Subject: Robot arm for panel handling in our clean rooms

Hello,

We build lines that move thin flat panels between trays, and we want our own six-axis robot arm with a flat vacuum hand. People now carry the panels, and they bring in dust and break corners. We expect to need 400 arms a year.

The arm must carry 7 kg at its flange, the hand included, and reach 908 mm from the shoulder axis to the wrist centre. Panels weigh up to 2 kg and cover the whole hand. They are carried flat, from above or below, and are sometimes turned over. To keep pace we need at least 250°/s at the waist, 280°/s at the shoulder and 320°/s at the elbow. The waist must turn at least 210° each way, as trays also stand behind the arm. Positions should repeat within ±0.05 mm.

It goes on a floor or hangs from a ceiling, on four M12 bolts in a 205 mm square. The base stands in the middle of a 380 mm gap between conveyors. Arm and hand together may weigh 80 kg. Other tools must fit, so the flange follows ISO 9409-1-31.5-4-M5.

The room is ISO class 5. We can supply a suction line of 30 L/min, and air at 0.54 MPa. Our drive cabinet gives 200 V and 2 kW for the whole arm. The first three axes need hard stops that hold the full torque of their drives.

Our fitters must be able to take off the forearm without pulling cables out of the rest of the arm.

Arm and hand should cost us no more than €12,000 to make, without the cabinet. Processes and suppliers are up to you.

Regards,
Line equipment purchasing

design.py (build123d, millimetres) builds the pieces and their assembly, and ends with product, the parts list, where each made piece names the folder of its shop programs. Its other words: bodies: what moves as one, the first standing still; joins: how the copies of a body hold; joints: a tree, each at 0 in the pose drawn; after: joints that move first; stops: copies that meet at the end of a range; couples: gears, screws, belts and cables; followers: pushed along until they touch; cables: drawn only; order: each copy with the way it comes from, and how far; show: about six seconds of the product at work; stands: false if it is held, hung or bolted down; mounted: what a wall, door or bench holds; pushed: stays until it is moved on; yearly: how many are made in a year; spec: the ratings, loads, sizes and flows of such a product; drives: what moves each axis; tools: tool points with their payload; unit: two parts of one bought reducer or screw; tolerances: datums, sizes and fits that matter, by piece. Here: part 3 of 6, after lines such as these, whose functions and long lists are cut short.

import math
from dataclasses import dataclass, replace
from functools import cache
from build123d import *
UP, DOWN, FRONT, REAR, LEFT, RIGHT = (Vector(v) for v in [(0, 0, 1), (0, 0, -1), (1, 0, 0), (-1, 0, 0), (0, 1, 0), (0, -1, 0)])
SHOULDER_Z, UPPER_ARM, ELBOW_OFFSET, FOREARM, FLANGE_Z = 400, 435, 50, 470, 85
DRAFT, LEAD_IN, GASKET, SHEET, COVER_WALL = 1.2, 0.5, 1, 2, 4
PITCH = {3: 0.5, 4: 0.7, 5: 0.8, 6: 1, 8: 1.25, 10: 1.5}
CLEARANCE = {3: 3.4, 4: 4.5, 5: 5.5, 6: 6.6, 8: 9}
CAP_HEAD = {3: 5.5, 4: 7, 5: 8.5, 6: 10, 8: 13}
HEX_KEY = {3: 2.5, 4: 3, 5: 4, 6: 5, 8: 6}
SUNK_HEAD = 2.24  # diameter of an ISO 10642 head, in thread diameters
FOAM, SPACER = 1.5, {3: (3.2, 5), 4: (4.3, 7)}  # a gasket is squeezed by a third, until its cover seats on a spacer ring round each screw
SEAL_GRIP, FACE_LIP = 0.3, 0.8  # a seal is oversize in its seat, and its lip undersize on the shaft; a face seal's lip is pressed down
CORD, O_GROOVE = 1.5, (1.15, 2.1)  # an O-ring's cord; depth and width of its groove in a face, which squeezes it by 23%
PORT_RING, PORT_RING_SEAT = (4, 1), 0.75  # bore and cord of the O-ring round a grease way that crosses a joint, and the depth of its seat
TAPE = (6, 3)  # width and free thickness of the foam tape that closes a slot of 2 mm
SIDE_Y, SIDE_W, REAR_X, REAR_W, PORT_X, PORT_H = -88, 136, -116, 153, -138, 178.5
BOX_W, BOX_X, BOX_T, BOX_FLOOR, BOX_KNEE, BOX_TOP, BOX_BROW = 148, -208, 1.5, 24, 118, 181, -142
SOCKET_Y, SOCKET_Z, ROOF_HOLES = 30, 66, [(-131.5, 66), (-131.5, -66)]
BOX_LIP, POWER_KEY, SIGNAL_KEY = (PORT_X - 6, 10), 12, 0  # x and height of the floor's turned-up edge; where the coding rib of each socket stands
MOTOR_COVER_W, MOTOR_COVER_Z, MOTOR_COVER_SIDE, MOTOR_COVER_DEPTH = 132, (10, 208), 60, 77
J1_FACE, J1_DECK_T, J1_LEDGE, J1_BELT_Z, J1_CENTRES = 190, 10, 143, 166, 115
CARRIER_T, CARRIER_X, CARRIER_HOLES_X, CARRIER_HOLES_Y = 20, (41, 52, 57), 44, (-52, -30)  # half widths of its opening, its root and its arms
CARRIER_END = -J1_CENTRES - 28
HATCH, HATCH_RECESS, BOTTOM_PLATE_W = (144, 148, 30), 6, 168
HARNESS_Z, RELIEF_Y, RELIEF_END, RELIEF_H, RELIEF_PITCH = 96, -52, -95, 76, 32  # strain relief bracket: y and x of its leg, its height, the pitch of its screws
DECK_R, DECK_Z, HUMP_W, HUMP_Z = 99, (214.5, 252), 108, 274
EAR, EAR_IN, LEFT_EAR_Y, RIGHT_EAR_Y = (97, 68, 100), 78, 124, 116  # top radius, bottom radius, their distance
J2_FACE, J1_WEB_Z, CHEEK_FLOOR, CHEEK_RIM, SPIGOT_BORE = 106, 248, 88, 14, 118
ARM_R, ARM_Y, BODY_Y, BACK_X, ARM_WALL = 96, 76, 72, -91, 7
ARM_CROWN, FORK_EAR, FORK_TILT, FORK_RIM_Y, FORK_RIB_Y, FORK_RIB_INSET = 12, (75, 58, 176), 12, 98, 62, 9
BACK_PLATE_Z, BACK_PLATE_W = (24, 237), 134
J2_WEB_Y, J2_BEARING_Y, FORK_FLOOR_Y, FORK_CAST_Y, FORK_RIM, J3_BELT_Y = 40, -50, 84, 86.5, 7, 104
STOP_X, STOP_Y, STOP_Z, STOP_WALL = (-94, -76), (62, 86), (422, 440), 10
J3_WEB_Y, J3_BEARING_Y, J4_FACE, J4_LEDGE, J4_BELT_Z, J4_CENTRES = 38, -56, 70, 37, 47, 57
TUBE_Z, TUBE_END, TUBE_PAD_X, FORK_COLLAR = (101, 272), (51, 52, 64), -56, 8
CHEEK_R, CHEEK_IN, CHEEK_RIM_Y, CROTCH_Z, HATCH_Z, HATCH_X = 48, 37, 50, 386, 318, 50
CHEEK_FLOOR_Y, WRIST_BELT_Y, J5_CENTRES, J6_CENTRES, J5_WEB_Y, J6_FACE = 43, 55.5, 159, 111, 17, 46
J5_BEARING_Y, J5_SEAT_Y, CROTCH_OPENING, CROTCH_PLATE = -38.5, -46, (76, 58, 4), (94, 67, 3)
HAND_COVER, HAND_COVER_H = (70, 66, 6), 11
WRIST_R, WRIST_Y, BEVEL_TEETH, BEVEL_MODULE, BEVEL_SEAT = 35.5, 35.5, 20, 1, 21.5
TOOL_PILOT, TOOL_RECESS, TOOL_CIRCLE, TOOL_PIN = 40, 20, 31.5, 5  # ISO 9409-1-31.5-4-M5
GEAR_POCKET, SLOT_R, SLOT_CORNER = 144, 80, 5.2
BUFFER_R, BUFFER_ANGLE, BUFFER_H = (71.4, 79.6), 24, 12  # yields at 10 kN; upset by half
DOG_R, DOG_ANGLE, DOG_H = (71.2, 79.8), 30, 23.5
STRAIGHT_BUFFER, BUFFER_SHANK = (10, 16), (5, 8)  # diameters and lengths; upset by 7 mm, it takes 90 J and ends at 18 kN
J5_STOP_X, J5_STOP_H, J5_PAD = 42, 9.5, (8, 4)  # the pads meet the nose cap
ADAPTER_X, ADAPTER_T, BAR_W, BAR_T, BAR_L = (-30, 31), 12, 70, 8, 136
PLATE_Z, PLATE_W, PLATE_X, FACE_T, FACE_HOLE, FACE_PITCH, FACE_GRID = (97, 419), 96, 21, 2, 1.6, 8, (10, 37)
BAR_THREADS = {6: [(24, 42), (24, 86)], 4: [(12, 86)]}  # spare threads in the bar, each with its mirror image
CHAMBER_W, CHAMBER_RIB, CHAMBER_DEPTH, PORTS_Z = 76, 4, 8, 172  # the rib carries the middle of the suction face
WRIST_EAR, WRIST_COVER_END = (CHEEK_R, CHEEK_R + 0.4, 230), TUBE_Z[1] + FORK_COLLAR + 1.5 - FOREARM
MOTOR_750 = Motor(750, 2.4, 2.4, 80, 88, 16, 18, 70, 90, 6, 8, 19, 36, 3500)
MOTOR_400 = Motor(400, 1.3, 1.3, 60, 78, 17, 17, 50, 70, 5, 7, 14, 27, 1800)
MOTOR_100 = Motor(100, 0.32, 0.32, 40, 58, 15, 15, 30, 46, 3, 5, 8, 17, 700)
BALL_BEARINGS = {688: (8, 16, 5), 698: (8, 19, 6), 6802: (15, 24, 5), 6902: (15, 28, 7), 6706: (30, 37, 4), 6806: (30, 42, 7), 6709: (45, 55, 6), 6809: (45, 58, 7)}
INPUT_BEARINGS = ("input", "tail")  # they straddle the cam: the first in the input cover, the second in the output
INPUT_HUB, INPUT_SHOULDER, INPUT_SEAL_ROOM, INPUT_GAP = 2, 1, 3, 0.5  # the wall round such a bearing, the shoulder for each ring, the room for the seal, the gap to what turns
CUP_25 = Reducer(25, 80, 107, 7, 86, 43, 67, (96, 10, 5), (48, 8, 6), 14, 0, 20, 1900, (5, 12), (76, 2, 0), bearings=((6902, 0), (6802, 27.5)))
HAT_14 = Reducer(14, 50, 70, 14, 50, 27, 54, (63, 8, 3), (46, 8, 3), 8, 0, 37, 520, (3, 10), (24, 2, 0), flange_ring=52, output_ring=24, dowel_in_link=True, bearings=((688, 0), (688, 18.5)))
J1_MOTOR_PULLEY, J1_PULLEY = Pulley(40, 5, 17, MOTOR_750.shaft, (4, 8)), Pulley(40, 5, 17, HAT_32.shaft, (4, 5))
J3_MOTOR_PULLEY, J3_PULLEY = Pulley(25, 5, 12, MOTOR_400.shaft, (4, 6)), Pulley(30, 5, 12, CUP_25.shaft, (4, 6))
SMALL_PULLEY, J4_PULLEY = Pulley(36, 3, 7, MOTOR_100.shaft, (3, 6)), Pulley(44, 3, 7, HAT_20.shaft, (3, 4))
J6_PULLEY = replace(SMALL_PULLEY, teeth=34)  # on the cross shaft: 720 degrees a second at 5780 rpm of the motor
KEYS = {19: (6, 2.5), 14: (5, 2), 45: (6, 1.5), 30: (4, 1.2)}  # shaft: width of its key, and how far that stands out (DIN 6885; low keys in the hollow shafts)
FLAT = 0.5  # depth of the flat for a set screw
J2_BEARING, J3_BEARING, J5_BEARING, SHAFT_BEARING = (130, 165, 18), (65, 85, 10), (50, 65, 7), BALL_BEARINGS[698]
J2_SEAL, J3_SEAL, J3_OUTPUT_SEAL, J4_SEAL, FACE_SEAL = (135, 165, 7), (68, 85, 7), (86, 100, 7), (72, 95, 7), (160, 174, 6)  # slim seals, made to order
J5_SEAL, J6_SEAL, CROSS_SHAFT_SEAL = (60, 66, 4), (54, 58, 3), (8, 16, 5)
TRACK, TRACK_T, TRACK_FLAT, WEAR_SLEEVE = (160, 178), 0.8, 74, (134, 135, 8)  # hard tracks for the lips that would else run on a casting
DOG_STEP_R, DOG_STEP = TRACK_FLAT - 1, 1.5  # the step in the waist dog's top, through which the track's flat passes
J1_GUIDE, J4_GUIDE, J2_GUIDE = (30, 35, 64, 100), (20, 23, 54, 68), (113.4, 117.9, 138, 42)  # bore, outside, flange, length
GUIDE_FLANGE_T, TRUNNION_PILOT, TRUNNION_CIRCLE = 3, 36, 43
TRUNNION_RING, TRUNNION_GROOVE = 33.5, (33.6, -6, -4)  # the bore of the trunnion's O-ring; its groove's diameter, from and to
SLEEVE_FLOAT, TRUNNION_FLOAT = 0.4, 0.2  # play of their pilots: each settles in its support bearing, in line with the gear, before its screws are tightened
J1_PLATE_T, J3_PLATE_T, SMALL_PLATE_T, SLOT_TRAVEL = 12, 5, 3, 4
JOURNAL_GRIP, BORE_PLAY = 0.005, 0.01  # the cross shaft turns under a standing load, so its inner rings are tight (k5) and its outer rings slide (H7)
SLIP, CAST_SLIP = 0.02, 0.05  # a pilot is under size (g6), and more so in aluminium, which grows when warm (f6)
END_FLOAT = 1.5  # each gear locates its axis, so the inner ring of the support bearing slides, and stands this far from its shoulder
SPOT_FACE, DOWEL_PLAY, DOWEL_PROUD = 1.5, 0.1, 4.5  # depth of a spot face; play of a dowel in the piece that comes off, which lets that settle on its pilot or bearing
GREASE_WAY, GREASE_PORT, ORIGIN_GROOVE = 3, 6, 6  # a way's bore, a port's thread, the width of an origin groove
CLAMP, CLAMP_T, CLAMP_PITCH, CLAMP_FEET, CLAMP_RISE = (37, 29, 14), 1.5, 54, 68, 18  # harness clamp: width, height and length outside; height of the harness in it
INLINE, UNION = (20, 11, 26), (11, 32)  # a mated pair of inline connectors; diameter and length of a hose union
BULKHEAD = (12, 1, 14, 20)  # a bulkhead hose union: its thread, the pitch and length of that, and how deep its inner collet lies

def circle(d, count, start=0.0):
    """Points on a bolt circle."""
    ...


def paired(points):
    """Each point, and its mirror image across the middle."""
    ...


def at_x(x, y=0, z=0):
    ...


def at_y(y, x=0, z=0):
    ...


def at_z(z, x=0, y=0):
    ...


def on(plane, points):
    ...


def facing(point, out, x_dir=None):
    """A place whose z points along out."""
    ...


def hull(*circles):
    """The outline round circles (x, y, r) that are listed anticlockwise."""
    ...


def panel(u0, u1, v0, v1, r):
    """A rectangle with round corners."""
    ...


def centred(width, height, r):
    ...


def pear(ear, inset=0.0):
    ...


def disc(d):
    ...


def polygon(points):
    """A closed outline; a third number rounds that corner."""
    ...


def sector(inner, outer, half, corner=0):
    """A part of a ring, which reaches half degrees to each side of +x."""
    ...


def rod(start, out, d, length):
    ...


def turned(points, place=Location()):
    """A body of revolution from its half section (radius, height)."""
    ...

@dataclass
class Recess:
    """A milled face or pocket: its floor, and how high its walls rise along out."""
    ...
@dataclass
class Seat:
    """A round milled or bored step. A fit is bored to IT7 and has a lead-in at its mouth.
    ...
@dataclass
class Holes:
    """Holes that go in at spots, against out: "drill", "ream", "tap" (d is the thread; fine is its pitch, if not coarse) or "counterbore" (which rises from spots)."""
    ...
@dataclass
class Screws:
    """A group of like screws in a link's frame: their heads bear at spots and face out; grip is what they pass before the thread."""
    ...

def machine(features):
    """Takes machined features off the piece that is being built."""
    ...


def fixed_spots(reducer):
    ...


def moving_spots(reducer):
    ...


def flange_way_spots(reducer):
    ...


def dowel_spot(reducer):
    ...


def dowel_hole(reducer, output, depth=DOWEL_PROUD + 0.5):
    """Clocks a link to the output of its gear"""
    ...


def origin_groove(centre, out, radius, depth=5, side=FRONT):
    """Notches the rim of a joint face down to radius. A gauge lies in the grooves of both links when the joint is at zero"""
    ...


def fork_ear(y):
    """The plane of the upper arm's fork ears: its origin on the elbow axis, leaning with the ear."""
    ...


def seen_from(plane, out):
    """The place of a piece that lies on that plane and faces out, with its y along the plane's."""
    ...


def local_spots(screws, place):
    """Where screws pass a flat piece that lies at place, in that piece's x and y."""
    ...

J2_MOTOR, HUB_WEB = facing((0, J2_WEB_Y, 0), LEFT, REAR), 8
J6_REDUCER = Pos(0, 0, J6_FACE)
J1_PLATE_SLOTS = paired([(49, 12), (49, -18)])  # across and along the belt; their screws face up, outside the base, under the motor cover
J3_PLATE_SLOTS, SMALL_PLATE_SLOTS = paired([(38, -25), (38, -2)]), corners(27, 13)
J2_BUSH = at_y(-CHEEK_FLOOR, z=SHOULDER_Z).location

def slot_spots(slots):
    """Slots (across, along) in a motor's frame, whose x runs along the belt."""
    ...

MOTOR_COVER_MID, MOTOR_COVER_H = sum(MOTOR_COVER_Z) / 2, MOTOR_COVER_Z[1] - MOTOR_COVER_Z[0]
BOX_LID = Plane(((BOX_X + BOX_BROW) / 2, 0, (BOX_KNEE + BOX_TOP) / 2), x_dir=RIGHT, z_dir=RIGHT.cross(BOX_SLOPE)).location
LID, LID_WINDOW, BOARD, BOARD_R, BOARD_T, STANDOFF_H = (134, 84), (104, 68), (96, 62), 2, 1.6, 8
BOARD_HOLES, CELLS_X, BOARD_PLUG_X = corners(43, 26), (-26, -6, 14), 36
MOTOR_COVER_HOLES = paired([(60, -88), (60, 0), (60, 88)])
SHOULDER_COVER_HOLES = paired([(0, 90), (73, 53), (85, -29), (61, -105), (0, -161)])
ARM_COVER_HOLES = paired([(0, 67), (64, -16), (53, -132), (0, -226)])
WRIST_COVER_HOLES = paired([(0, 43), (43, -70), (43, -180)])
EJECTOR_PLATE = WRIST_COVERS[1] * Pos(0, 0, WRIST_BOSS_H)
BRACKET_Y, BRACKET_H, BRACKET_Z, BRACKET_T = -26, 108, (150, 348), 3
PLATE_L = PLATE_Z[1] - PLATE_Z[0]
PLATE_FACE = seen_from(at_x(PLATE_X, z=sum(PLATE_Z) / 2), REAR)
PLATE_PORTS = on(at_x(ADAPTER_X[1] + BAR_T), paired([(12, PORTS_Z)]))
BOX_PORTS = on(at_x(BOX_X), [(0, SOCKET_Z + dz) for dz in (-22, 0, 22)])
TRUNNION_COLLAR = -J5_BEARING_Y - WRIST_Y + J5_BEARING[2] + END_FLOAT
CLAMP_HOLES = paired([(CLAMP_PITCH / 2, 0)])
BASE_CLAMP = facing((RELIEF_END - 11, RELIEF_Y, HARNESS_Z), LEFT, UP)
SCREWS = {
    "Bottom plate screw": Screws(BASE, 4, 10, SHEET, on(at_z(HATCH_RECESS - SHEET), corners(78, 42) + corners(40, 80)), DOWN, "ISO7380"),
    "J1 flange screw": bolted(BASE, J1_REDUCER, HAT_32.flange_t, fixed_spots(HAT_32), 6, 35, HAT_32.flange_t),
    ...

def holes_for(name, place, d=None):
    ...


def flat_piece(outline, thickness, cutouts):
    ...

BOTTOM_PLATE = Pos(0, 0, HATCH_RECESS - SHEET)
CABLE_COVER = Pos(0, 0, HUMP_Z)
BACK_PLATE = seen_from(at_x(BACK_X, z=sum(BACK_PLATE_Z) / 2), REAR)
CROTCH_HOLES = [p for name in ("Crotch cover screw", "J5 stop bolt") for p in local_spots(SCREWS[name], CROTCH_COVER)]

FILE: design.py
CARRIER = Pos(0, 0, J1_LEDGE - CARRIER_T)


def make_bottom_plate():
    return flat_piece(centred(BOTTOM_PLATE_W, BOTTOM_PLATE_W, 35), SHEET, holes_for("Bottom plate screw", BOTTOM_PLATE))


def make_cable_cover():
    return flat_piece(panel(-HUMP_W / 2 + 1, HUMP_W / 2 - 1, -EAR_IN + 0.1, 61, 6), SHEET, holes_for("Cable cover screw", CABLE_COVER))


def make_back_plate():
    return flat_piece(centred(BACK_PLATE_W, BACK_PLATE_Z[1] - BACK_PLATE_Z[0], 8), SHEET, holes_for("Back plate screw", BACK_PLATE))


def make_crotch_cover():
    return flat_piece(centred(*CROTCH_PLATE), SHEET, [Pos(p) * disc(CLEARANCE[4]) for p in CROTCH_HOLES])


def make_seal_track():
    """One unbroken hard face for the lip of a face seal. Its flat carries it across the joint of shoulder and cheek"""
    bore = disc(TRACK[0]) & panel(-TRACK_FLAT, TRACK[1], -TRACK[1], TRACK[1], 1)
    return flat_piece(disc(TRACK[1]), TRACK_T, bore.faces())


def make_box_lid():
    return flat_piece(centred(*LID, 4), BOX_T, holes_for("Lid screw", BOX_LID) + [Pos(p) * disc(4.2) for p in BOARD_HOLES])


def make_box_side():
    front = PORT_X + 13
    outline = polygon([(front, BOX_FLOOR), (front, BOX_TOP), (BOX_BROW, BOX_TOP, 3), (BOX_X, BOX_KNEE, 3), (BOX_X, BOX_FLOOR, 3)])
    return flat_piece(outline, BOX_T, holes_for("Right box screw", at_y(0).location))


def folded(points, thickness, radius):
    """The section of a bent sheet: points run along its outside, and it bends to the right."""
    ways = [(Vector(b) - Vector(a)).normalized() for a, b in zip(points, points[1:])]
    normals = [w.cross(UP) for w in ways]
    inner = [Vector(p) + (m + n) * (thickness / (1 + m.dot(n))) for p, m, n in zip(points, normals[:1] + normals, normals + normals[-1:])]
    bends = lambda line, r: [line[0], *((*p, r) for p in line[1:-1]), line[-1]]
    return polygon(bends(points, radius + thickness) + bends([(p.X, p.Y) for p in inner], radius)[::-1])


BOX_SECTION = [(BOX_LIP[0], BOX_FLOOR + BOX_LIP[1]), (BOX_LIP[0], BOX_FLOOR), (BOX_X, BOX_FLOOR), (BOX_X, BOX_KNEE), (BOX_BROW, BOX_TOP), (PORT_X + 13, BOX_TOP)]
SOCKET_CUTOUT = (26, 44)


def make_connector_box():
    rear = seen_from(at_x(BOX_X), REAR)
    with BuildPart() as box:
        extrude(at_y(0) * folded(BOX_SECTION, BOX_T, BOX_T), amount=BOX_W / 2, both=True)
        with BuildSketch(Plane(rear)):
            with Locations((SOCKET_Y, SOCKET_Z), (-SOCKET_Y, SOCKET_Z)):
                RectangleRounded(SOCKET_CUTOUT[0] + 0.6, SOCKET_CUTOUT[1] + 0.6, 2)
            add(holes_for("Socket screw", rear, 4.2))  # for clinch nuts
            for port, d in zip(BOX_PORTS, (BULKHEAD[0], BULKHEAD[0], 8)):
                with Locations((port.Y, port.Z)):
                    Circle(d / 2 + 0.2)
        extrude(amount=-BOX_T, mode=Mode.SUBTRACT)
        with BuildSketch(Plane(BOX_LID)):
            RectangleRounded(*LID_WINDOW, 3)
            add(holes_for("Lid screw", BOX_LID, 5.4))
        extrude(amount=-BOX_T, mode=Mode.SUBTRACT)
        machine([SCREWS["Roof screw"].clearance(BOX_T)])
    return box.part


def gasket(outline, opening, holes, size):
    """A closed-cell foam gasket at its free thickness, with an eye that grips the spacer ring of each screw."""
    d = SPACER[size][1] - 1
    with BuildPart() as piece:
        with BuildSketch():
            add(outline)
            add(opening - [Pos(p) * disc(d + 6) for p in holes], mode=Mode.SUBTRACT)
            with Locations(holes):
                Circle(d / 2, mode=Mode.SUBTRACT)
        extrude(amount=-FOAM)
    return piece.part


def make_motor_cover_gasket():
    return gasket(centred(MOTOR_COVER_W, MOTOR_COVER_H, 7), centred(MOTOR_COVER_W - 12, MOTOR_COVER_H - 12, 5), MOTOR_COVER_HOLES, 4)


def make_shoulder_gasket():
    return gasket(pear(EAR), pear(EAR, 6), SHOULDER_COVER_HOLES, 4)


def make_arm_gasket():
    return gasket(pear(FORK_EAR), pear(FORK_EAR, FORK_RIM), ARM_COVER_HOLES, 4)


def make_wrist_gasket():
    ahead = lambda inset: pear(WRIST_EAR, inset) & panel(-60, 60, WRIST_COVER_END + inset, 60, 1)
    return gasket(ahead(0), ahead(5.5), WRIST_COVER_HOLES, 3)


def make_crotch_gasket():
    return gasket(centred(*CROTCH_PLATE), centred(*CROTCH_OPENING), CROTCH_HOLES, 4)


def make_roof_gasket():
    with BuildPart() as strip:
        with BuildSketch():
            add(panel(PORT_X, PORT_X + 13, -BOX_W / 2, BOX_W / 2, 1))
            with Locations(ROOF_HOLES):
                Circle((SPACER[4][1] - 1) / 2, mode=Mode.SUBTRACT)
        extrude(amount=-FOAM)
    return strip.part


def motor_plate(motor, outline, thickness, slots, size):
    """Carries a motor on its pilot; the slots tension the belt."""
    with BuildPart() as plate:
        with BuildSketch():
            add(outline)
            Circle(motor.pilot / 2 + 0.15, mode=Mode.SUBTRACT)
            with Locations(slot_spots(slots)):
                SlotCenterToCenter(SLOT_TRAVEL, CLEARANCE[size], mode=Mode.SUBTRACT)
        extrude(amount=thickness)
        with Locations(motor.holes):
            Hole(motor.screw / 2, 2 * thickness)
    return plate.part


def make_j3_motor_plate():
    outline = polygon([(-34, -43.5, 4), (4, -43.5, 10), (31, -28.5, 6), (31, 28.5, 6), (4, 43.5, 10), (-34, 43.5, 4)])
    return motor_plate(MOTOR_400, outline, J3_PLATE_T, J3_PLATE_SLOTS, 4)


def make_small_motor_plate():
    return motor_plate(MOTOR_100, centred(42, 63, 4), SMALL_PLATE_T, SMALL_PLATE_SLOTS, 3)


BRACKET_SECTION = [(TUBE_PAD_X - BRACKET_H, BRACKET_Y), (TUBE_PAD_X, BRACKET_Y), (TUBE_PAD_X, 24)]


def make_valve_bracket():
    top, (rear, front) = TUBE_PAD_X - BRACKET_H, BRACKET_Z
    side = polygon([(TUBE_PAD_X + 1, rear), (TUBE_PAD_X + 1, 250), (TUBE_PAD_X - 14, 250, 4), (TUBE_PAD_X - 34, front, 6), (top + 30, front, 6), (top, 262, 8), (top, rear + 24, 8), (top + 60, rear, 8)])
    with BuildPart() as bracket:
        extrude(at_z(rear) * folded(BRACKET_SECTION[::-1], BRACKET_T, BRACKET_T), amount=front - rear, dir=UP)
        extrude(at_y(0) * side, amount=40, both=True, mode=Mode.INTERSECT)
        machine(SCREWS[name].clearance() for name in ("Bracket screw", "Junction box screw", "Switch screw"))
    return bracket.part


def make_ejector_plate():
    return flat_piece(panel(-34, 34, -165, -40, 2), BRACKET_T, holes_for("Ejector plate screw", EJECTOR_PLATE) + holes_for("Ejector screw", EJECTOR_PLATE, 3))


def perforated_sheet():
    grid = [Pos(p.position) * disc(FACE_HOLE) for p in GridLocations(FACE_PITCH, FACE_PITCH, *FACE_GRID).local_locations]
    return flat_piece(centred(PLATE_W, PLATE_L, 2), FACE_T, grid)


def make_suction_face():
    with BuildPart() as face:
        add(perforated_sheet())
        with Locations([(*p, FACE_T) for p in local_spots(SCREWS["Face screw"], PLATE_FACE)]):  # flush heads, so that the work lies flat
            CounterSinkHole(CLEARANCE[3] / 2, 3 * SUNK_HEAD / 2, counter_sink_angle=90)
    return face.part


def hat_section(size, feet, t):
    w, h, foot = size[0] / 2, size[1], feet / 2
    outer = [(-foot, t), (-w, t, t), (-w, h, 2 * t), (w, h, 2 * t), (w, t, t), (foot, t)]
    inner = [(foot, 0), (w - t, 0, 2 * t), (w - t, h - t, t), (t - w, h - t, t), (t - w, 0, 2 * t), (-foot, 0)]
    return Plane.XZ * polygon(outer + inner)


def make_harness_clamp():
    with BuildPart() as clamp:
        extrude(hat_section(CLAMP, CLAMP_FEET, CLAMP_T), amount=CLAMP[2] / 2, both=True)
        with Locations(CLAMP_HOLES):
            Hole(CLEARANCE[4] / 2, 2 * CLAMP_T)
    return clamp.part


RELIEF_SECTION = [(RELIEF_END, RELIEF_Y), (PORT_X - SHEET, RELIEF_Y), (PORT_X - SHEET, 1 - BOX_W / 2)]


def make_relief_bracket():
    """Reaches in through the base's rear window and carries a harness clamp, so that no twist or pull reaches the plugs"""
    with BuildPart() as bracket:
        extrude(at_z(HARNESS_Z) * folded(RELIEF_SECTION[::-1], SHEET, SHEET), amount=RELIEF_H / 2, both=True)
        with BuildSketch(Plane(BASE_CLAMP)):
            with Locations(CLAMP_HOLES):
                Circle(5.4 / 2)  # for clinch nuts
        extrude(amount=-SHEET, mode=Mode.SUBTRACT)
        machine([SCREWS["Relief screw"].clearance()])
    return bracket.part


def make_battery_board():
    return flat_piece(centred(*BOARD, BOARD_R), BOARD_T, [Pos(p) * disc(3.2) for p in BOARD_HOLES])


# ---------------------------------------------------------------- milled pieces

def milled(blank, features):
    with BuildPart() as piece:
        add(blank)
        machine(features)
    return piece.part


def motor_carrier_blank():
    _, root, arm = CARRIER_X
    half = [(arm, CARRIER_END, 6), (arm, SIDE_Y - 8), (root, SIDE_Y - 3, 10.5), (root, CARRIER_HOLES_Y[1] + 8, 4)]
    return Solid.extrude(polygon(half + [(-p[0], *p[1:]) for p in half[::-1]]), UP * CARRIER_T)


def motor_carrier_machining():
    opening = panel(-CARRIER_X[0], CARRIER_X[0], CARRIER_END - 12, MOTOR_750.square / 2 + 5 - J1_CENTRES, 10.5)
    return [Recess("opening for the motor", at_z(CARRIER_T + 0.5) * opening, DOWN, CARRIER_T + 0.5),
            own_frame("Carrier screw", CARRIER).clearance(), own_frame("J1 plate screw", CARRIER).threads(CARRIER_T + 2)]


def make_motor_carrier():
    """Reaches out through the base's window; the J1 motor hangs between its arms, on a plate that slides on them.
    Both are thick aluminium, and lie on heat-conducting paste: they lead the motor's heat into the base"""
    return milled(motor_carrier_blank(), motor_carrier_machining())


def j1_motor_plate_blank():
    s, arm = MOTOR_750.square / 2, CARRIER_X[2]
    half = [(s, s - 4, 6), (20, arm, 4), (-29, arm, 6), (-s, s, 7)]
    return Solid.extrude(polygon(half + [(u, -v, r) for u, v, r in half[::-1]]), UP * J1_PLATE_T)


def j1_motor_plate_machining():
    slot = hull((SLOT_TRAVEL / 2, 0, CLEARANCE[6] / 2), (-SLOT_TRAVEL / 2, 0, CLEARANCE[6] / 2))
    return [
        Seat("motor pilot", (0, 0, J1_PLATE_T + 0.5), DOWN, MOTOR_750.pilot + 0.3, J1_PLATE_T + 0.5),
        *(Recess("slot", at_z(J1_PLATE_T + 0.5, u, v) * slot, DOWN, J1_PLATE_T + 0.5) for u, v in slot_spots(J1_PLATE_SLOTS)),
        Holes("threads for the motor", "tap", on(at_z(J1_PLATE_T), MOTOR_750.holes), UP, MOTOR_750.screw, J1_PLATE_T + 2 * PITCH[MOTOR_750.screw]),
    ]


def make_j1_motor_plate():
    return milled(j1_motor_plate_blank(), j1_motor_plate_machining())


def hand_cover_blank():
    return Solid.extrude(at_x(HATCH_X, z=HATCH_Z) * centred(*HAND_COVER), FRONT * HAND_COVER_H)


def hand_cover_machining():
    screws = SCREWS["Hand cover screw"]
    return [Recess("hollow", at_x(HATCH_X + 8, z=HATCH_Z) * centred(46, 58, 6), REAR, 8), screws.counterbores(5), screws.clearance()]


def make_hand_cover():
    return milled(hand_cover_blank(), hand_cover_machining())


def stop_block_blank():
    return Solid.extrude(at_y(STOP_Y[0]) * panel(*STOP_X, *STOP_Z, 2), LEFT * (STOP_Y[1] - STOP_Y[0]))


def stop_block_machining():
    return [SCREWS["Stop block screw"].counterbores(7), SCREWS["Stop block screw"].clearance()]


def make_stop_block():
    return milled(stop_block_blank(), stop_block_machining())


def waist_dog_blank():
    with BuildPart() as dog:
        with BuildSketch():
            add(sector(*DOG_R, DOG_ANGLE / 2, 1))
        extrude(amount=DOG_H)
    return dog.part


def waist_dog_machining():
    return [Recess("step for the seal track", at_z(DOG_H - DOG_STEP) * sector(DOG_STEP_R, DOG_STEP_R + 14, DOG_ANGLE / 2 + 6, 5.2), UP, DOG_STEP)]


def make_waist_dog():
    """Slides in the base's slot, pushed by the shoulder's lug. In a robot that hangs from a ceiling it lies on the shoulder by its inner rim, clear of the seal track"""
    return milled(waist_dog_blank(), waist_dog_machining())


def make_slot_buffer():
    """Lies at an end of a stop's slot, shut in between the gear's flange and the slot's wall"""
    with BuildPart() as buffer:
        with BuildSketch() as outline:
            add(sector(*BUFFER_R, BUFFER_ANGLE / 2))
            fillet(outline.vertices().sort_by(Axis.Y)[-1], SLOT_CORNER)
        extrude(amount=BUFFER_H)
    return buffer.part


def hand_adapter_blank():
    outline = polygon([(ADAPTER_X[1], BAR_W / 2), (ADAPTER_X[0], BAR_W / 2, 24), (ADAPTER_X[0], -BAR_W / 2, 24), (ADAPTER_X[1], -BAR_W / 2)])
    return Solid.extrude(at_z(-3) * outline, UP * ADAPTER_T)


def hand_adapter_machining():
    screws = SCREWS["Adapter screw"]
    return [
        Seat("pilot for the tool flange", (0, 0, 0), DOWN, TOOL_PILOT, 3, True),
        Holes("dowel hole", "ream", on(at_z(0), [(TOOL_CIRCLE / 2, 0)]), DOWN, TOOL_PIN, 10),
        screws.counterbores(4), screws.clearance(), SCREWS["Bar screw"].threads(),
    ]


def make_hand_adapter():
    return milled(hand_adapter_blank(), hand_adapter_machining())


def hand_bar_blank():
    return Solid.extrude(at_x(ADAPTER_X[1]) * panel(-BAR_W / 2, BAR_W / 2, -3, BAR_L - 3, 6), FRONT * BAR_T)


def hand_bar_machining():
    spare = [Holes("spare threads", "tap", on(at_x(ADAPTER_X[1] + BAR_T), paired(spots)), FRONT, size, BAR_T + 2 * PITCH[size]) for size, spots in BAR_THREADS.items()]
    return [SCREWS[name].clearance() for name in ("Bar screw", "Vacuum plate screw")] + spare


def make_hand_bar():
    return milled(hand_bar_blank(), hand_bar_machining())


def vacuum_plate_blank():
    return Solid.extrude(at_x(PLATE_X) * panel(-PLATE_W / 2, PLATE_W / 2, *PLATE_Z, 2), FRONT * (ADAPTER_X[1] + BAR_T - PLATE_X))


def vacuum_plate_machining():
    floor, halves = at_x(PLATE_X + CHAMBER_DEPTH), [(-CHAMBER_W / 2, -CHAMBER_RIB / 2), (CHAMBER_RIB / 2, CHAMBER_W / 2)]
    return [
        *(Recess("vacuum chamber", floor * panel(*half, BAR_L + 3, PLATE_Z[1] - 6, 9), REAR, CHAMBER_DEPTH) for half in halves),
        Recess("way through the rib", floor * panel(-15, 15, PORTS_Z + 14, PORTS_Z + 26, 5.5), REAR, CHAMBER_DEPTH),
        *(Recess("its shallow end", at_x(PLATE_X + 1) * panel(*half, PLATE_Z[0] + 6, BAR_L + 30, 9), REAR, 1) for half in halves),
        SCREWS["Face screw"].threads(),
        Recess("rebate for the bar", at_x(ADAPTER_X[1]) * panel(-BAR_W / 2 - 0.2, BAR_W / 2 + 0.2, PLATE_Z[0] - 14, BAR_L - 2.5, 5.5), FRONT, BAR_T),
        SCREWS["Vacuum plate screw"].threads(11), Holes("threads for the fittings", "tap", PLATE_PORTS, FRONT, 8, 13),
    ]


def make_vacuum_plate():
    return milled(vacuum_plate_blank(), vacuum_plate_machining())


# ---------------------------------------------------------------- turned pieces: half sections (radius, height), then their holes

def chamfered(points):
    """A half section in which a third number breaks that corner."""
    out = []
    for before, p, after in zip(points[-1:] + points, points, points[1:] + points[:1]):
        here = Vector(p[:2])
        out += [tuple(here + (Vector(q[:2]) - here).normalized() * p[2])[:2] for q in (before, after)] if len(p) == 3 else [p]
    return out


def revolved(section, features=(), grooves=()):
    """grooves: diameter, from and to."""
    with BuildPart() as piece:
        with BuildSketch(Plane.XZ):
            add(polygon(chamfered(section)))
            for d, z0, z1 in grooves:
                add(polygon([(d / 2, z0), (d, z0), (d, z1), (d / 2, z1)]), mode=Mode.SUBTRACT)
        revolve(axis=Axis.Z)
        machine(features)
    return piece.part


def own_frame(name, place):
    """A group of screws as the piece at that place sees it."""
    s, plane = SCREWS[name], Plane(place)
    return Screws(Location(), s.size, s.length, s.grip, tuple(plane.to_local_coords(p) for p in s.spots), UP * round(s.out.dot(plane.z_dir)))


SLEEVE = fork_ear(-FORK_FLOOR_Y).location
SLEEVE_END, SLEEVE_R = -FORK_FLOOR_Y - J3_BEARING_Y, (J3_BEARING[0] - SLIP) / 2
SLEEVE_STEP = SLEEVE_END + J3_BEARING[2] + END_FLOAT
SLEEVE_SECTION = [(27.5, 5, 2), (27.5, SLEEVE_END, 1), (SLEEVE_R, SLEEVE_END, 1), (SLEEVE_R, SLEEVE_STEP), (J3_SEAL[0] / 2, SLEEVE_STEP, LEAD_IN),
                  (J3_SEAL[0] / 2, ARM_Y - FORK_FLOOR_Y), ((CUP_25.pilot - SLEEVE_FLOAT) / 2, ARM_Y - FORK_FLOOR_Y, LEAD_IN), ((CUP_25.pilot - SLEEVE_FLOAT) / 2, 0), (CUP_25.flange / 2, 0, LEAD_IN), (CUP_25.flange / 2, 5, LEAD_IN)]
TRUNNION = facing((0, -WRIST_Y, 0), RIGHT)
TRUNNION_Z, TRUNNION_BORE_R, SEAL_BORE_R = (BEVEL_SEAT - WRIST_Y, TRUNNION_COLLAR + 2), (SHAFT_BEARING[1] + BORE_PLAY) / 2, CROSS_SHAFT_SEAL[1] / 2
TRUNNION_SECTION = [(TRUNNION_BORE_R, TRUNNION_Z[1], 0.3), (TRUNNION_BORE_R, TRUNNION_Z[1] - SHAFT_BEARING[2]), (SEAL_BORE_R, TRUNNION_Z[1] - SHAFT_BEARING[2]), (SEAL_BORE_R, TRUNNION_Z[0] + SHAFT_BEARING[2]),
                    (TRUNNION_BORE_R, TRUNNION_Z[0] + SHAFT_BEARING[2]), (TRUNNION_BORE_R, TRUNNION_Z[0], 0.3), ((TRUNNION_PILOT - TRUNNION_FLOAT) / 2, TRUNNION_Z[0], LEAD_IN), ((TRUNNION_PILOT - TRUNNION_FLOAT) / 2, 0),
                    ((J5_BEARING[0] - SLIP) / 2, 0, LEAD_IN), ((J5_BEARING[0] - SLIP) / 2, TRUNNION_COLLAR), (27, TRUNNION_COLLAR), (27, TRUNNION_Z[1], 0.3)]
SHAFT_Z = (9, WRIST_Y + TRUNNION_Z[1], WRIST_BELT_Y - J6_PULLEY.width / 2 - J6_PULLEY.flange[1], 60)  # inner end, collar from and to, outer end
JOURNAL_Z = (BEVEL_SEAT, BEVEL_SEAT + SHAFT_BEARING[2], SHAFT_Z[1] - SHAFT_BEARING[2], SHAFT_Z[1])
SHAFT_R, JOURNAL_R = SHAFT_BEARING[0] / 2 - 0.005, (SHAFT_BEARING[0] + JOURNAL_GRIP) / 2
SHAFT_RELIEF = (7.6, SHAFT_Z[1] - 1.1, SHAFT_Z[1])  # a groove for the grinding wheel's corner
GROUND_ROUNDS = list(zip((SHAFT_R, JOURNAL_R, SHAFT_R, JOURNAL_R), (SHAFT_Z[0], *JOURNAL_Z), JOURNAL_Z))  # radius, from, to: the gear's seat, a journal, the seal's track, a journal
STRAIGHT_BUFFER_SECTION = [(0, -BUFFER_SHANK[1]), (BUFFER_SHANK[0] / 2 - 0.025, -BUFFER_SHANK[1], 0.3), (BUFFER_SHANK[0] / 2 - 0.025, 0), (STRAIGHT_BUFFER[0] / 2, 0, 0.3),
                           (STRAIGHT_BUFFER[0] / 2, STRAIGHT_BUFFER[1], LEAD_IN), (0, STRAIGHT_BUFFER[1])]
FLANGE_BACK = J6_FACE + HAT_14.length - FLANGE_Z
TOOL_FLANGE_SECTION = [(0, FLANGE_BACK - 1.5), (9.98, FLANGE_BACK - 1.5, 0.3), (9.98, FLANGE_BACK), (HAT_14.output / 2, FLANGE_BACK, 0.3), (HAT_14.output / 2, -6, LEAD_IN),
                       (TOOL_PILOT / 2 - 0.01, -6), (TOOL_PILOT / 2 - 0.01, 0, LEAD_IN), (TOOL_RECESS / 2, 0, LEAD_IN), (TOOL_RECESS / 2, -6), (0, -6)]
NOSE_CAP = J6_REDUCER * Pos(0, 0, HAT_14.flange_t)
NOSE_CAP_R, NOSE_CAP_H = (HAT_14.output / 2 + 0.3, 36), 12
NOSE_CAP_SECTION = [(NOSE_CAP_R[0], NOSE_CAP_H, 0.3), (NOSE_CAP_R[0], J6_SEAL[2]), (J6_SEAL[1] / 2, J6_SEAL[2]), (J6_SEAL[1] / 2, 0, 0.3), (NOSE_CAP_R[1], 0, 0.3), (NOSE_CAP_R[1], NOSE_CAP_H, LEAD_IN)]


def guide_section(guide):
    bore, outside, flange, length = guide
    return [(bore / 2, GUIDE_FLANGE_T, 1.5), (bore / 2, GUIDE_FLANGE_T - length, LEAD_IN), (outside / 2, GUIDE_FLANGE_T - length, 0.3), (outside / 2, 0), (flange / 2, 0), (flange / 2, GUIDE_FLANGE_T, LEAD_IN)]


def sleeve_machining():
    return [own_frame("Sleeve screw", SLEEVE).clearance()]


def make_j3_sleeve():
    return revolved(SLEEVE_SECTION, sleeve_machining())


def trunnion_machining():
    screws = own_frame("Trunnion screw", TRUNNION)
    return [screws.counterbores(2, 0.7), screws.clearance()]


def make_j5_trunnion():
    return revolved(TRUNNION_SECTION, trunnion_machining(), [TRUNNION_GROOVE])


def make_straight_buffer():
    return revolved(STRAIGHT_BUFFER_SECTION)


def cross_shaft_section(stock=0.0):
    """With stock, as it is turned for grinding."""
    rounds = [(JOURNAL_R + stock, SHAFT_Z[0], SHAFT_Z[1])] if stock else GROUND_ROUNDS
    first, *steps = [(r, z) for r, *ends in rounds for z in ends]
    pulley_r = (SHAFT_BEARING[0] - SLIP) / 2
    return [(0, SHAFT_Z[0]), (*first, LEAD_IN + stock), *steps, (5.5, SHAFT_Z[1]), (5.5, SHAFT_Z[2]), (pulley_r, SHAFT_Z[2]), (pulley_r, SHAFT_Z[3], LEAD_IN), (0, SHAFT_Z[3])]


def cross_shaft_machining():
    return [Recess("flat for a set screw", at_x(SHAFT_BEARING[0] / 2 - FLAT) * panel(-10, 10, z - 3, z + 3, 2.6), FRONT, 1) for z in (BEVEL_SEAT - 4.5, WRIST_BELT_Y)]


def make_cross_shaft():
    return revolved(cross_shaft_section(), cross_shaft_machining(), [SHAFT_RELIEF])


def tool_flange_machining():
    screws = SCREWS["Tool flange screw"]
    return [screws.counterbores(3.2, 0.5), screws.clearance(), SCREWS["Adapter screw"].threads(14), Holes("pin hole", "ream", on(at_z(0), [(TOOL_CIRCLE / 2, 0)]), UP, TOOL_PIN, 6),
            dowel_hole(HAT_14, Pos(0, 0, J6_FACE - FLANGE_Z), 7)]


def make_tool_flange():
    return revolved(TOOL_FLANGE_SECTION, tool_flange_machining())


def nose_cap_machining():
    screws = own_frame("J6 flange screw", NOSE_CAP)
    groove = origin_groove((0, 0, NOSE_CAP_H), UP, NOSE_CAP_R[1] - 2.5, 3.5, LEFT)  # the gauge joins it to the flange's pin hole, with J6 at 90 degrees
    return [screws.counterbores(7, 0.5), screws.clearance(), groove]


def make_nose_cap():
    return revolved(NOSE_CAP_SECTION, nose_cap_machining())


def make_j1_guide_tube():
    return revolved(guide_section(J1_GUIDE))


def guide_bush_machining():
    return [own_frame("Bush screw", J2_BUSH).clearance()]


def make_j2_guide_bush():
    """Lines the cheek's spigot, round which the harness travels with the upper arm."""
    return revolved(guide_section(J2_GUIDE), guide_bush_machining())


def make_j4_guide_tube():
    return revolved(guide_section(J4_GUIDE))


def pulley_section(pulley):
    d, t = pulley.flange
    return [(pulley.bore / 2, pulley.width, 0.3), (pulley.bore / 2, -t, 0.3), (d / 2, -t), (d / 2, pulley.width)]


def pulley_thread(pulley):
    return Holes("thread for the set screw", "tap", (Vector(pulley.flange[0] / 2, 0, pulley.width / 2),), FRONT, pulley.set_screw[0], (pulley.flange[0] - pulley.bore) / 2 + 2.5)


def toothed(pulley):
    groove, ring = pulley.groove
    with BuildPart() as wheel:
        add(revolved(pulley_section(pulley)))
        with BuildSketch(mode=Mode.PRIVATE) as teeth:
            Circle(pulley.tip / 2)
            with PolarLocations(ring / 2, pulley.teeth):
                Circle(groove / 2, mode=Mode.SUBTRACT)
            fillet(teeth.vertices(), pulley.tip_radius)
        extrude(disc(pulley.flange[0] + 2) - teeth.sketch, amount=pulley.width, mode=Mode.SUBTRACT)
        if pulley.bore in KEYS:
            width, high = KEYS[pulley.bore]
            Box(pulley.bore / 2 + high + 0.3, width, 3 * pulley.width, align=(Align.MAX, Align.CENTER, Align.CENTER), mode=Mode.SUBTRACT)
        add(rod((0, 0, pulley.width / 2), FRONT, pulley.set_screw[0], pulley.flange[0]), mode=Mode.SUBTRACT)
    return wheel.part


def make_j1_motor_pulley():
    return toothed(J1_MOTOR_PULLEY)

def make_j1_pulley():
    return toothed(J1_PULLEY)


def make_j3_motor_pulley():
    return toothed(J3_MOTOR_PULLEY)


def make_j3_pulley():
    return toothed(J3_PULLEY)


def make_j4_pulley():
    return toothed(J4_PULLEY)


def make_j6_pulley():
    return toothed(J6_PULLEY)


def make_small_pulley():
    return toothed(SMALL_PULLEY)


# ---------------------------------------------------------------- bought pieces

@cache
def make_screw(standard, size, length):
    with BuildPart() as screw:
        Cylinder(size / 2, length, align=(Align.CENTER, Align.CENTER, Align.MAX))
        head = {"ISO4762": size, "ISO7380": 0.55 * size, "ISO4026": 0, "ISO10642": 0, "stop bolt": J5_STOP_H}[standard]
        if standard == "stop bolt":
            with BuildSketch():
                RegularPolygon(size, 6, major_radius=False)
            extrude(amount=head)
            return screw.part
        if standard == "ISO4762":
            add(revolved([(0, 0), (CAP_HEAD[size] / 2, 0), (CAP_HEAD[size] / 2, head, 0.1 * size), (0, head)]))
        elif standard == "ISO7380":
            add(turned([(0, 0), (0.95 * size, 0), (0.95 * size, 0.1 * size), (0.7 * size, 0.4 * size), (0.4 * size, head), (0, head)]))
        elif standard == "ISO10642":
            add(turned([(0, 0), (SUNK_HEAD * size / 2, 0), (0, -SUNK_HEAD * size / 2)]))
        with BuildSketch(Plane.XY.offset(head)):
            RegularPolygon((HEX_KEY[size] if standard == "ISO4762" else size / 2) / 2, 6, major_radius=False)
        extrude(amount=-size / 2, mode=Mode.SUBTRACT)
    return screw.part


@cache
def ring(bore, outside, z0, z1):
    return turned([(bore / 2, z0), (outside / 2, z0), (outside / 2, z1), (bore / 2, z1)])


@cache
def make_bearing_ring(size, inner):
    bore, outside, width = size
    third, mid = (outside - bore) / 3, width / 2
    a, b, c = (bore + third) / 2, (outside - third) / 2, outside / 2
    race = lambda r: [(r, mid + third / 5), (r - third / 5, mid), (r, mid - third / 5)]
    if inner:
        return turned([(bore / 2, 0), (bore / 2, width), (a, width), *race(a), (a, 0)])
    a += 0.05
    return turned([(a, 0.3), (b, 0.3), (b, 0), (c, 0), (c, width), (b, width), (b, width - 0.3), (a, width - 0.3), *race(a)])


@cache
def make_o_ring(bore, cord=CORD):
    return Solid.make_torus((bore + cord) / 2, cord / 2)


def o_ring_groove(bore, z0):
    depth, width = O_GROOVE
    return [ring(bore + CORD - width, bore + CORD + width, z0, z0 + depth)] if bore else []


def turned_over(size):
    """Turns a shaft seal in its seat, so that its lip faces the grease behind it."""
    return Pos(0, 0, size[2]) * Rot(180, 0, 0)


@cache
def make_shaft_seal(size):
    """Its closed back lies at z = 0; its lip and its open side face +z."""
    a, b, width = size[0] / 2 - SEAL_GRIP, (size[1] + SEAL_GRIP) / 2, size[2]
    t = min((b - a) / 4, 1.5)
    return turned([(a + t, 0), (b, 0), (b, width), (b - t, width), (b - t, t), (a + 1.9 * t, t), (a + 1.1 * t, width - 0.7 * t), (a, width - 0.7 * t), (a, width - 1.7 * t)])


def make_face_seal():
    a, b, high = FACE_SEAL[0] / 2, (FACE_SEAL[1] + SEAL_GRIP) / 2, FACE_SEAL[2] + FACE_LIP
    return turned([(a, 0), (b, 0), (b, 3), (b - 4, 3), (b - 0.5, high), (b - 2.5, high), (a, 3)])


def shaft_end(shaft, z0, z1):
    """Gives the shaft that is being built its key, or a flat for a set screw."""
    if shaft in KEYS:
        width, high = KEYS[shaft]
        add(Solid.make_box(high + 2, width - 0.02, z1 - z0 - 2, Plane((-shaft / 2 - high, -width / 2 + 0.01, z0 + 1))))
    else:
        add(Solid.make_box(2, shaft, z1 - z0, Plane((shaft / 2 - FLAT, -shaft / 2, z0))), mode=Mode.SUBTRACT)


@cache
def make_stator(motor):
    """Case, laminations and end bells."""
    s = motor.square
    with BuildPart() as stator:
        extrude(centred(s, s, s / 10), amount=-motor.body)
        with BuildSketch(Plane.XY.offset(-motor.flange)):
            for u, v in motor.holes:
                add(hull((u, v, CAP_HEAD[motor.screw] / 2 + 0.6), (1.5 * u, 1.5 * v, s / 4)))
        extrude(amount=-motor.body, mode=Mode.SUBTRACT)
        add(rod((0, 0, 0), UP, motor.pilot, 2.5))
        with Locations(motor.holes):
            Hole(CLEARANCE[motor.screw] / 2, motor.flange + 1)
        add(rod((0, 0, 3), DOWN, motor.shaft + 0.1, motor.body + 4), mode=Mode.SUBTRACT)
        add(rod((0, 0, -s / 6), DOWN, 0.56 * s + 1, motor.body - s / 3), mode=Mode.SUBTRACT)
        for z in motor.flank_sockets:
            add(Solid.make_box(0.15 * s, 0.25 * s, 0.2 * s, Plane((s / 2, -0.05 * s, z - 0.1 * s))))
    return stator.part


@cache
def make_rotor(motor):
    """Shaft, magnet core, brake disc and encoder disc. A keyed shaft has a tapped end."""
    s = motor.square
    with BuildPart() as rotor:
        add(rod((0, 0, motor.shaft_l), DOWN, motor.shaft - 0.01, motor.shaft_l + motor.length - 5))
        add(rod((0, 0, -s / 6 - 2), DOWN, 0.56 * s, motor.body - s / 3 - 4))
        add(rod((0, 0, -motor.body - 2), DOWN, 0.55 * s, 3))
        add(rod((0, 0, -motor.length + 7), DOWN, 0.45 * s, 1))
        shaft_end(motor.shaft, 6, motor.shaft_l)
        if motor.shaft in KEYS:
            add(rod((0, 0, motor.shaft_l), DOWN, 5, 15), mode=Mode.SUBTRACT)
    return rotor.part


@cache
def make_brake(motor):
    """Spring-applied brake; on most motors it carries the keyed sockets for the power and encoder leads."""
    s, z0, z1 = motor.square, -motor.body, -motor.body - motor.brake
    with BuildPart() as brake:
        add(turned([(0.29 * s, z0), (0.39 * s, z0), (0.39 * s, z1), (motor.shaft / 2 + 0.5, z1), (motor.shaft / 2 + 0.5, z0 - 5.2), (0.29 * s, z0 - 5.2)]))
        for side in () if motor.flank_sockets else (1, -1):
            add(Solid.make_box(0.22 * s, 0.18 * s, motor.brake - 4, Plane((0.28 * s, side * 0.2 * s - 0.09 * s, z1))))
    return brake.part


@cache
def make_encoder(motor):
    r, z0, z1 = 0.32 * motor.square, -motor.body - motor.brake, -motor.length
    return revolved([(r - 2, z0), (r, z0), (r, z1, 1.5), (0, z1), (0, z1 + 4), (r - 2, z1 + 4)])


def motor_socket(motor, side):
    """Where the power (1) or encoder (-1) lead plugs in, and the way that the socket faces."""
    s = motor.square
    if motor.flank_sockets:
        return Vector(0.575 * s, 0.2 * s, motor.flank_sockets[side < 0]), LEFT
    return Vector(s / 2, side * 0.2 * s, -motor.body - motor.brake / 2 - 2), FRONT


def gear_radius(reducer):
    return round(reducer.size * 1.27, 1)


def output_depth(reducer):
    """How deep the output is tapped."""
    return {32: 12, 25: 11}.get(reducer.size, 9)


def bores(spots, z, d, depth):
    return [rod((u, v, z), DOWN, d, depth) for u, v in spots]


def port_ring_seats(spots, z):
    return bores(spots, z, PORT_RING[0] + 2 * PORT_RING[1], PORT_RING_SEAT)


def flange_holes(reducer):
    """A grease way in the flange turns inward, to the cross roller bearing."""
    spots, inward = flange_way_spots(reducer), (reducer.fixed[0] - reducer.output) / 2 + 1
    ways = bores(spots, 6, GREASE_WAY, 6) + [rod((u, v, 4), (-u, -v, 0), GREASE_WAY - 0.5, inward) for u, v in spots] + port_ring_seats(spots, PORT_RING_SEAT)
    return bores(fixed_spots(reducer), reducer.flange_t, CLEARANCE[reducer.fixed[2]], reducer.flange_t) + ways + o_ring_groove(reducer.flange_ring, 0)


def output_holes(reducer):
    d, length = reducer.dowel
    dowel_seat = (d + DOWEL_PLAY, DOWEL_PROUD + 1) if reducer.dowel_in_link else (d, length - DOWEL_PROUD)
    seals = port_ring_seats(circle(*reducer.output_ways), reducer.length) + o_ring_groove(reducer.output_ring, reducer.length - O_GROOVE[0])
    return bores(moving_spots(reducer), reducer.length, reducer.moving[2], output_depth(reducer)) + bores([dowel_spot(reducer)], reducer.length, *dowel_seat) + seals


def input_bearings(reducer):
    """Size and z of each, by its name."""
    return {name: (BALL_BEARINGS[number], z) for name, (number, z) in zip(INPUT_BEARINGS, reducer.bearings)}


def input_ring(reducer, name, inner):
    """In the gear's own frame."""
    size, z = input_bearings(reducer)[name]
    return Pos(0, 0, z) * make_bearing_ring(size, inner)


def seat_input_bearing(reducer, name):
    """Gives the housing that is being built a hub, with a seat that is open toward the cam and a shoulder for the outer ring."""
    (_, outside, width), z = input_bearings(reducer)[name]
    floor, out, seal = (z, UP, INPUT_SEAL_ROOM) if name == "input" else (z + width, DOWN, 0)
    add(ring(reducer.shaft + 0.1, outside + 2 * INPUT_HUB, z - seal, z + width))
    add([rod((0, 0, floor), out, outside, width + INPUT_GAP), rod((0, 0, floor), -out, outside - 2 * INPUT_SHOULDER, INPUT_GAP)], mode=Mode.SUBTRACT)


def input_journals(reducer):
    """Gives the shaft that is being built its two journals, and a collar between them for the inner rings."""
    ((journal, _, width), z0), ((_, _, tail_width), z1) = input_bearings(reducer).values()
    add(ring(reducer.bore, journal + JOURNAL_GRIP, z0, z1 + tail_width))
    add(ring(reducer.bore, journal + 2 * INPUT_SHOULDER, z0 + width, z1))


def drilled_unit(reducer, section, holes, carries):
    with BuildPart() as unit:
        add(turned(section))
        if reducer.bearings:
            seat_input_bearing(reducer, carries)
        add(holes, mode=Mode.SUBTRACT)
    return unit.part


def gear_dowel(reducer):
    """In the gear's own frame."""
    d, length = reducer.dowel
    sunk = DOWEL_PROUD if reducer.dowel_in_link else length - DOWEL_PROUD
    return Pos(*dowel_spot(reducer), reducer.length - sunk) * rod((0, 0, 0), UP, d, length)


@cache
def make_hat_flexspline(reducer):
    """The silk-hat flexspline with the outer race and the input cover."""
    r, pitch, race, t, shaft = reducer.flange / 2, gear_radius(reducer), reducer.output / 2, reducer.flange_t, reducer.shaft / 2 + 0.05
    lip, mid = reducer.length - reducer.size * 0.38, (t + 3) / 2
    section = [(shaft, -3), (reducer.pilot / 2, -3), (reducer.pilot / 2, 0), (r, 0), (r, t), (race + 0.1, t), (race + 0.1, mid + 3), (race + 2.1, mid), (race + 0.1, mid - 3), (race + 0.1, 2.5),
               (pitch - 0.4, 2.5), (pitch - 0.4, lip - t / 2), (pitch, lip - t / 2), (pitch, lip), (pitch - 1.2, lip), (pitch - 1.2, 1.5), (shaft + 5, 1.5), (shaft + 5, 5), (shaft, 5)]
    return drilled_unit(reducer, section, flange_holes(reducer) + bores(circle(*reducer.input_ways), 3, GREASE_WAY, 7), "input")


@cache
def make_hat_circular_spline(reducer):
    """The circular spline with the inner race and the output cover."""
    pitch, race, t, top, shaft = gear_radius(reducer) + 0.05, reducer.output / 2, reducer.flange_t, reducer.length, reducer.shaft / 2 + 0.05
    lip, mid = top - reducer.size * 0.38 + 0.5, (t + 3) / 2
    section = [(pitch + 1.5, 3), (race, 3), (race, mid - 3), (race + 2, mid), (race, mid + 3), (race, top), (shaft + 5.95, top), (shaft + 5.95, top - 2), (shaft, top - 2),
               (shaft, lip), (pitch, lip), (pitch, lip - t / 2), (pitch + 1.5, lip - t / 2)]
    return drilled_unit(reducer, section, output_holes(reducer) + bores(circle(*reducer.output_ways), top, GREASE_WAY, top), "tail")


def wave_cam(reducer, z0, z1):
    r, shaft, mid = gear_radius(reducer) - 1.25, reducer.shaft / 2 - 1, (z0 + z1) / 2
    race = r - reducer.size / 8
    cam = turned([(shaft, z0), (race, z0), (race + 1, mid - 1), (r - 1.5, mid - 1), (r - 1, z0), (r, z0), (r, z1), (r - 1, z1), (r - 1.5, mid + 1), (race + 1, mid + 1), (race, z1), (shaft, z1)])
    for (_, outside, width), z in input_bearings(reducer).values():
        cam -= rod((0, 0, z - INPUT_GAP), UP, outside + 2 * (INPUT_HUB + INPUT_GAP), width + 2 * INPUT_GAP)
    return cam


@cache
def make_hat_wave_generator(reducer, motor=None):
    """With a stub for a pulley or gear, or bored and keyed for a motor's shaft."""
    lip = reducer.length - reducer.size * 0.38
    with BuildPart() as wave:
        add(ring(motor.shaft if motor else reducer.bore, reducer.shaft - 0.01, -3 if motor else -reducer.stub, reducer.length - 2.5))
        add(wave_cam(reducer, lip - reducer.flange_t / 2 + 0.5, lip - 0.5))
        if motor:
            width, high = KEYS[motor.shaft]
            Box(motor.shaft / 2 + high + 0.3, width, 3 * reducer.length, align=(Align.MAX, Align.CENTER, Align.CENTER), mode=Mode.SUBTRACT)
            end = J2_FACE - J2_WEB_Y - motor.shaft_l
            add(ring(CLEARANCE[5], reducer.shaft - 4, end - HUB_WEB, end))
        else:
            input_journals(reducer)
            shaft_end(reducer.shaft, -reducer.stub, -reducer.stub + 18)
        if reducer is HAT_14:  # the collar sets the mesh of the mitre gear
            add(rod((0, 0, BEVEL_SEAT - J6_FACE), UP, 11, J6_FACE - BEVEL_SEAT - 4))
    return wave.part


@cache
def make_cup_circular_spline(reducer):
    """The circular spline with the housing, the outer race and the input cover."""
    pitch, body, t, race, shaft = gear_radius(reducer) + 0.05, reducer.pilot / 2, reducer.flange_t, reducer.output / 2 + 0.1, reducer.shaft / 2 + 0.05
    top, teeth = reducer.length - 5, reducer.size * 0.55
    section = [(shaft, 0), (reducer.flange / 2, 0), (reducer.flange / 2, t), (body, t), (body, top), (race, top), (race, top - 1), (race + 2, top - 3), (race, top - 5),
               (pitch + 1.5, top - 5.5), (pitch + 1.5, teeth), (pitch, teeth), (pitch, 3.5), (shaft, 3.5)]
    ports = circle(*reducer.input_ways)
    ways = bores(ports, 8, GREASE_PORT, 8) + bores(ports, teeth + 4, GREASE_WAY, teeth) + [rod((u, v, teeth + 2), (-u, -v, 0), GREASE_WAY - 0.5, 8) for u, v in ports]
    return drilled_unit(reducer, section, flange_holes(reducer) + ways, "input")


@cache
def make_cup_flexspline(reducer):
    """The cup flexspline with the inner race and the output flange."""
    pitch, race, top = gear_radius(reducer), reducer.output / 2, reducer.length
    floor = top - 11.5
    section = [(0, top), (race, top), (race, top - 6), (race + 2, top - 8), (race, top - 10), (min(race, pitch) - 2, top - 11), (pitch, top - 11), (pitch, 4), (pitch - 1.2, 4), (pitch - 1.2, floor), (0, floor)]
    return drilled_unit(reducer, section, output_holes(reducer), "tail")


@cache
def make_cup_wave_generator(reducer):
    with BuildPart() as wave:
        add(rod((0, 0, -reducer.stub), UP, reducer.shaft - 0.01, reducer.stub + reducer.size * 0.55))
        add(wave_cam(reducer, 4.5, reducer.size * 0.55))
        input_journals(reducer)
        shaft_end(reducer.shaft, -reducer.stub, -3)
    return wave.part


def make_belt(first, second, centres):
    """Lies on the tips of both pulleys, the first at the origin and the second along x."""
    back, width = {5: 1.7, 3: 1.2}[first.pitch], first.width - {5: 2, 3: 1}[first.pitch]
    loop = lambda over: hull((0, 0, first.tip / 2 + over), (centres, 0, second.tip / 2 + over))
    with BuildPart() as belt:
        extrude(loop(back) - loop(0.02), amount=width / 2, both=True)
    return belt.part


@cache
def make_bevel_gear():
    """A mitre gear; its apex is the origin, and a tooth stands on +x."""
    m, cone = BEVEL_MODULE, math.radians(45)
    reach = m * BEVEL_TEETH / 2 / math.sin(cone)
    base, involute = reach * math.cos(math.radians(20)), lambda a: math.tan(a) - a
    flank = []
    for h in (-1.25 * m, -0.75 * m, -0.4 * m, 0, 0.5 * m, m):
        half = (math.pi * m / 2 - 0.08) / (2 * reach) + involute(math.radians(20)) - involute(math.acos(min(base / (reach + h), 1)))
        flank.append((half / math.cos(cone), (reach + h) / (reach - h)))
    teeth = [(math.tau * k / BEVEL_TEETH + side * a, slope) for k in range(BEVEL_TEETH) for side in (-1, 1) for a, slope in flank[::-side]]
    star = lambda z: Wire.make_polygon([(z * slope * math.cos(a), z * slope * math.sin(a), z) for a, slope in teeth])
    with BuildPart() as gear:
        add(Solid.make_loft([star(6), star(12)], ruled=True))
        add(turned([(0, 8), (6.3, 8), (7.9, 6.4), (11.2, 8.8), (8, 12), (0, 12)]), mode=Mode.INTERSECT)
        add(turned([(0, 11.9), (8, 11.9), (8, BEVEL_SEAT - 1), (5.5, BEVEL_SEAT - 1), (5.5, BEVEL_SEAT), (0, BEVEL_SEAT)]))
        add(rod((0, 0, 0), UP, SHAFT_BEARING[0], 30), mode=Mode.SUBTRACT)
        add(rod((0, 0, BEVEL_SEAT - 4.5), FRONT, 3, 10), mode=Mode.SUBTRACT)
    return gear.part


@cache
def make_fitting(hose, bore):
    """A push-in fitting or a gland, its M8 thread toward -z."""
    r = hose / 2
    with BuildPart() as fitting:
        with BuildSketch():
            RegularPolygon(r + 3, 6, major_radius=False)
        extrude(amount=6)
        add(revolved([(0, -10), (4, -10), (4, 6), (r + 2.5, 6), (r + 2.5, 14), (r + 1, 14), (r + 1, 15), (r + 3, 15), (r + 3, 17, 0.5), (0, 17)]))
        add(rod((0, 0, -20), UP, bore, 40), mode=Mode.SUBTRACT)
    return fitting.part


def make_bulkhead_union():
    """Grips a 6 mm hose at each end. Its inner collet passes the thread's core, so it comes out of a wall with the hose in it."""
    d, _, length, deep = BULKHEAD
    with BuildPart() as union:
        with BuildSketch():
            RegularPolygon(d / 2 + 1, 6, major_radius=False)
        extrude(amount=5)
        add(revolved([(0, -deep), (5, -deep, 0.5), (5, -length), (d / 2, -length), (d / 2, 5), (5.5, 5), (5.5, 14), (4, 14), (4, 15), (6, 15), (6, 17, 0.5), (0, 17)]))
        add(rod((0, 0, -deep), UP, 4, deep + 17), mode=Mode.SUBTRACT)
    return union.part


def make_hose_union():
    """A straight push-in union, about its middle."""
    r, half = UNION[0] / 2, UNION[1] / 2
    side = [(r, half - 3), (r - 1.5, half - 3), (r - 1.5, half - 2), (r, half - 2), (r, half), (2, half)]
    return revolved(side + [(u, -v) for u, v in side[::-1]])


def make_inline_connector():
    """Plug and receptacle, mated, about their middle; the latch lies on +y."""
    width, high, length = INLINE
    with BuildPart() as pair:
        extrude(centred(width, high, 1), amount=length / 2, both=True)
        extrude(at_z(-length / 4) * (centred(width + 2, high + 2, 1) - centred(width - 1, high - 1, 1)), amount=0.5, mode=Mode.SUBTRACT)
        extrude(at_z(-length / 2 + 1) * panel(-2.5, 2.5, high / 2 - 1, high / 2 + 2, 0.5), amount=8)
    return pair.part


def make_earth_terminal():
    """A toothed ring terminal, its crimp barrel toward +x."""
    with BuildPart() as terminal:
        extrude(hull((0, 0, 4.5), (10, 0, 2)) - disc(4.3), amount=1)
        add(rod((8, 0, 2.5), FRONT, 4.6, 8))
    return terminal.part


def make_elbow_fitting():
    """A swivelling push-in elbow, its M8 thread toward -z and its mouth toward +x."""
    with BuildPart() as fitting:
        with BuildSketch():
            RegularPolygon(6, 6, major_radius=False)
        extrude(amount=4)
        add(revolved([(0, -8), (4, -8), (4, 4), (5.8, 4), (5.8, 17, 1), (0, 17)]))
        add(rod((0, 0, 11), FRONT, 11, 20))
        add([rod((0, 0, -8), UP, 4, 20), rod((0, 0, 11), FRONT, 4.2, 20)], mode=Mode.SUBTRACT)
    return fitting.part


def make_thin_nut(size, across):
    with BuildPart() as nut:
        with BuildSketch():
            RegularPolygon(across / 2, 6, major_radius=False)
            Circle(size / 2, mode=Mode.SUBTRACT)
        extrude(amount=size / 2)
    return nut.part


def make_clinch_nut(size, shank, body):
    return turned([(size / 2, -0.9), (shank / 2, -0.9), (shank / 2, 0), (body / 2, 0), (body / 2, size / 2), (size / 2, size / 2)])


@cache
def make_grease_nipple(size, across, length):
    with BuildPart() as nipple:
        with BuildSketch():
            RegularPolygon(across / 2, 6, major_radius=False)
        extrude(amount=4)
        add(turned([(0, -length), (size / 2, -length), (size / 2, 0), (3, 0), (3, 4), (2.2, 5), (2.2, 6), (3.3, 7.5, 1), (2, 10), (0, 10)]))
        add(rod((0, 0, -length), UP, 2, length + 10), mode=Mode.SUBTRACT)
    return nipple.part


def make_floor_tape():
    """Stuck on the turned-up edge of the box's floor."""
    with BuildPart() as tape:
        Box(TAPE[1], BOX_W, TAPE[0], align=(Align.MIN, Align.CENTER, Align.MAX))
    return tape.part
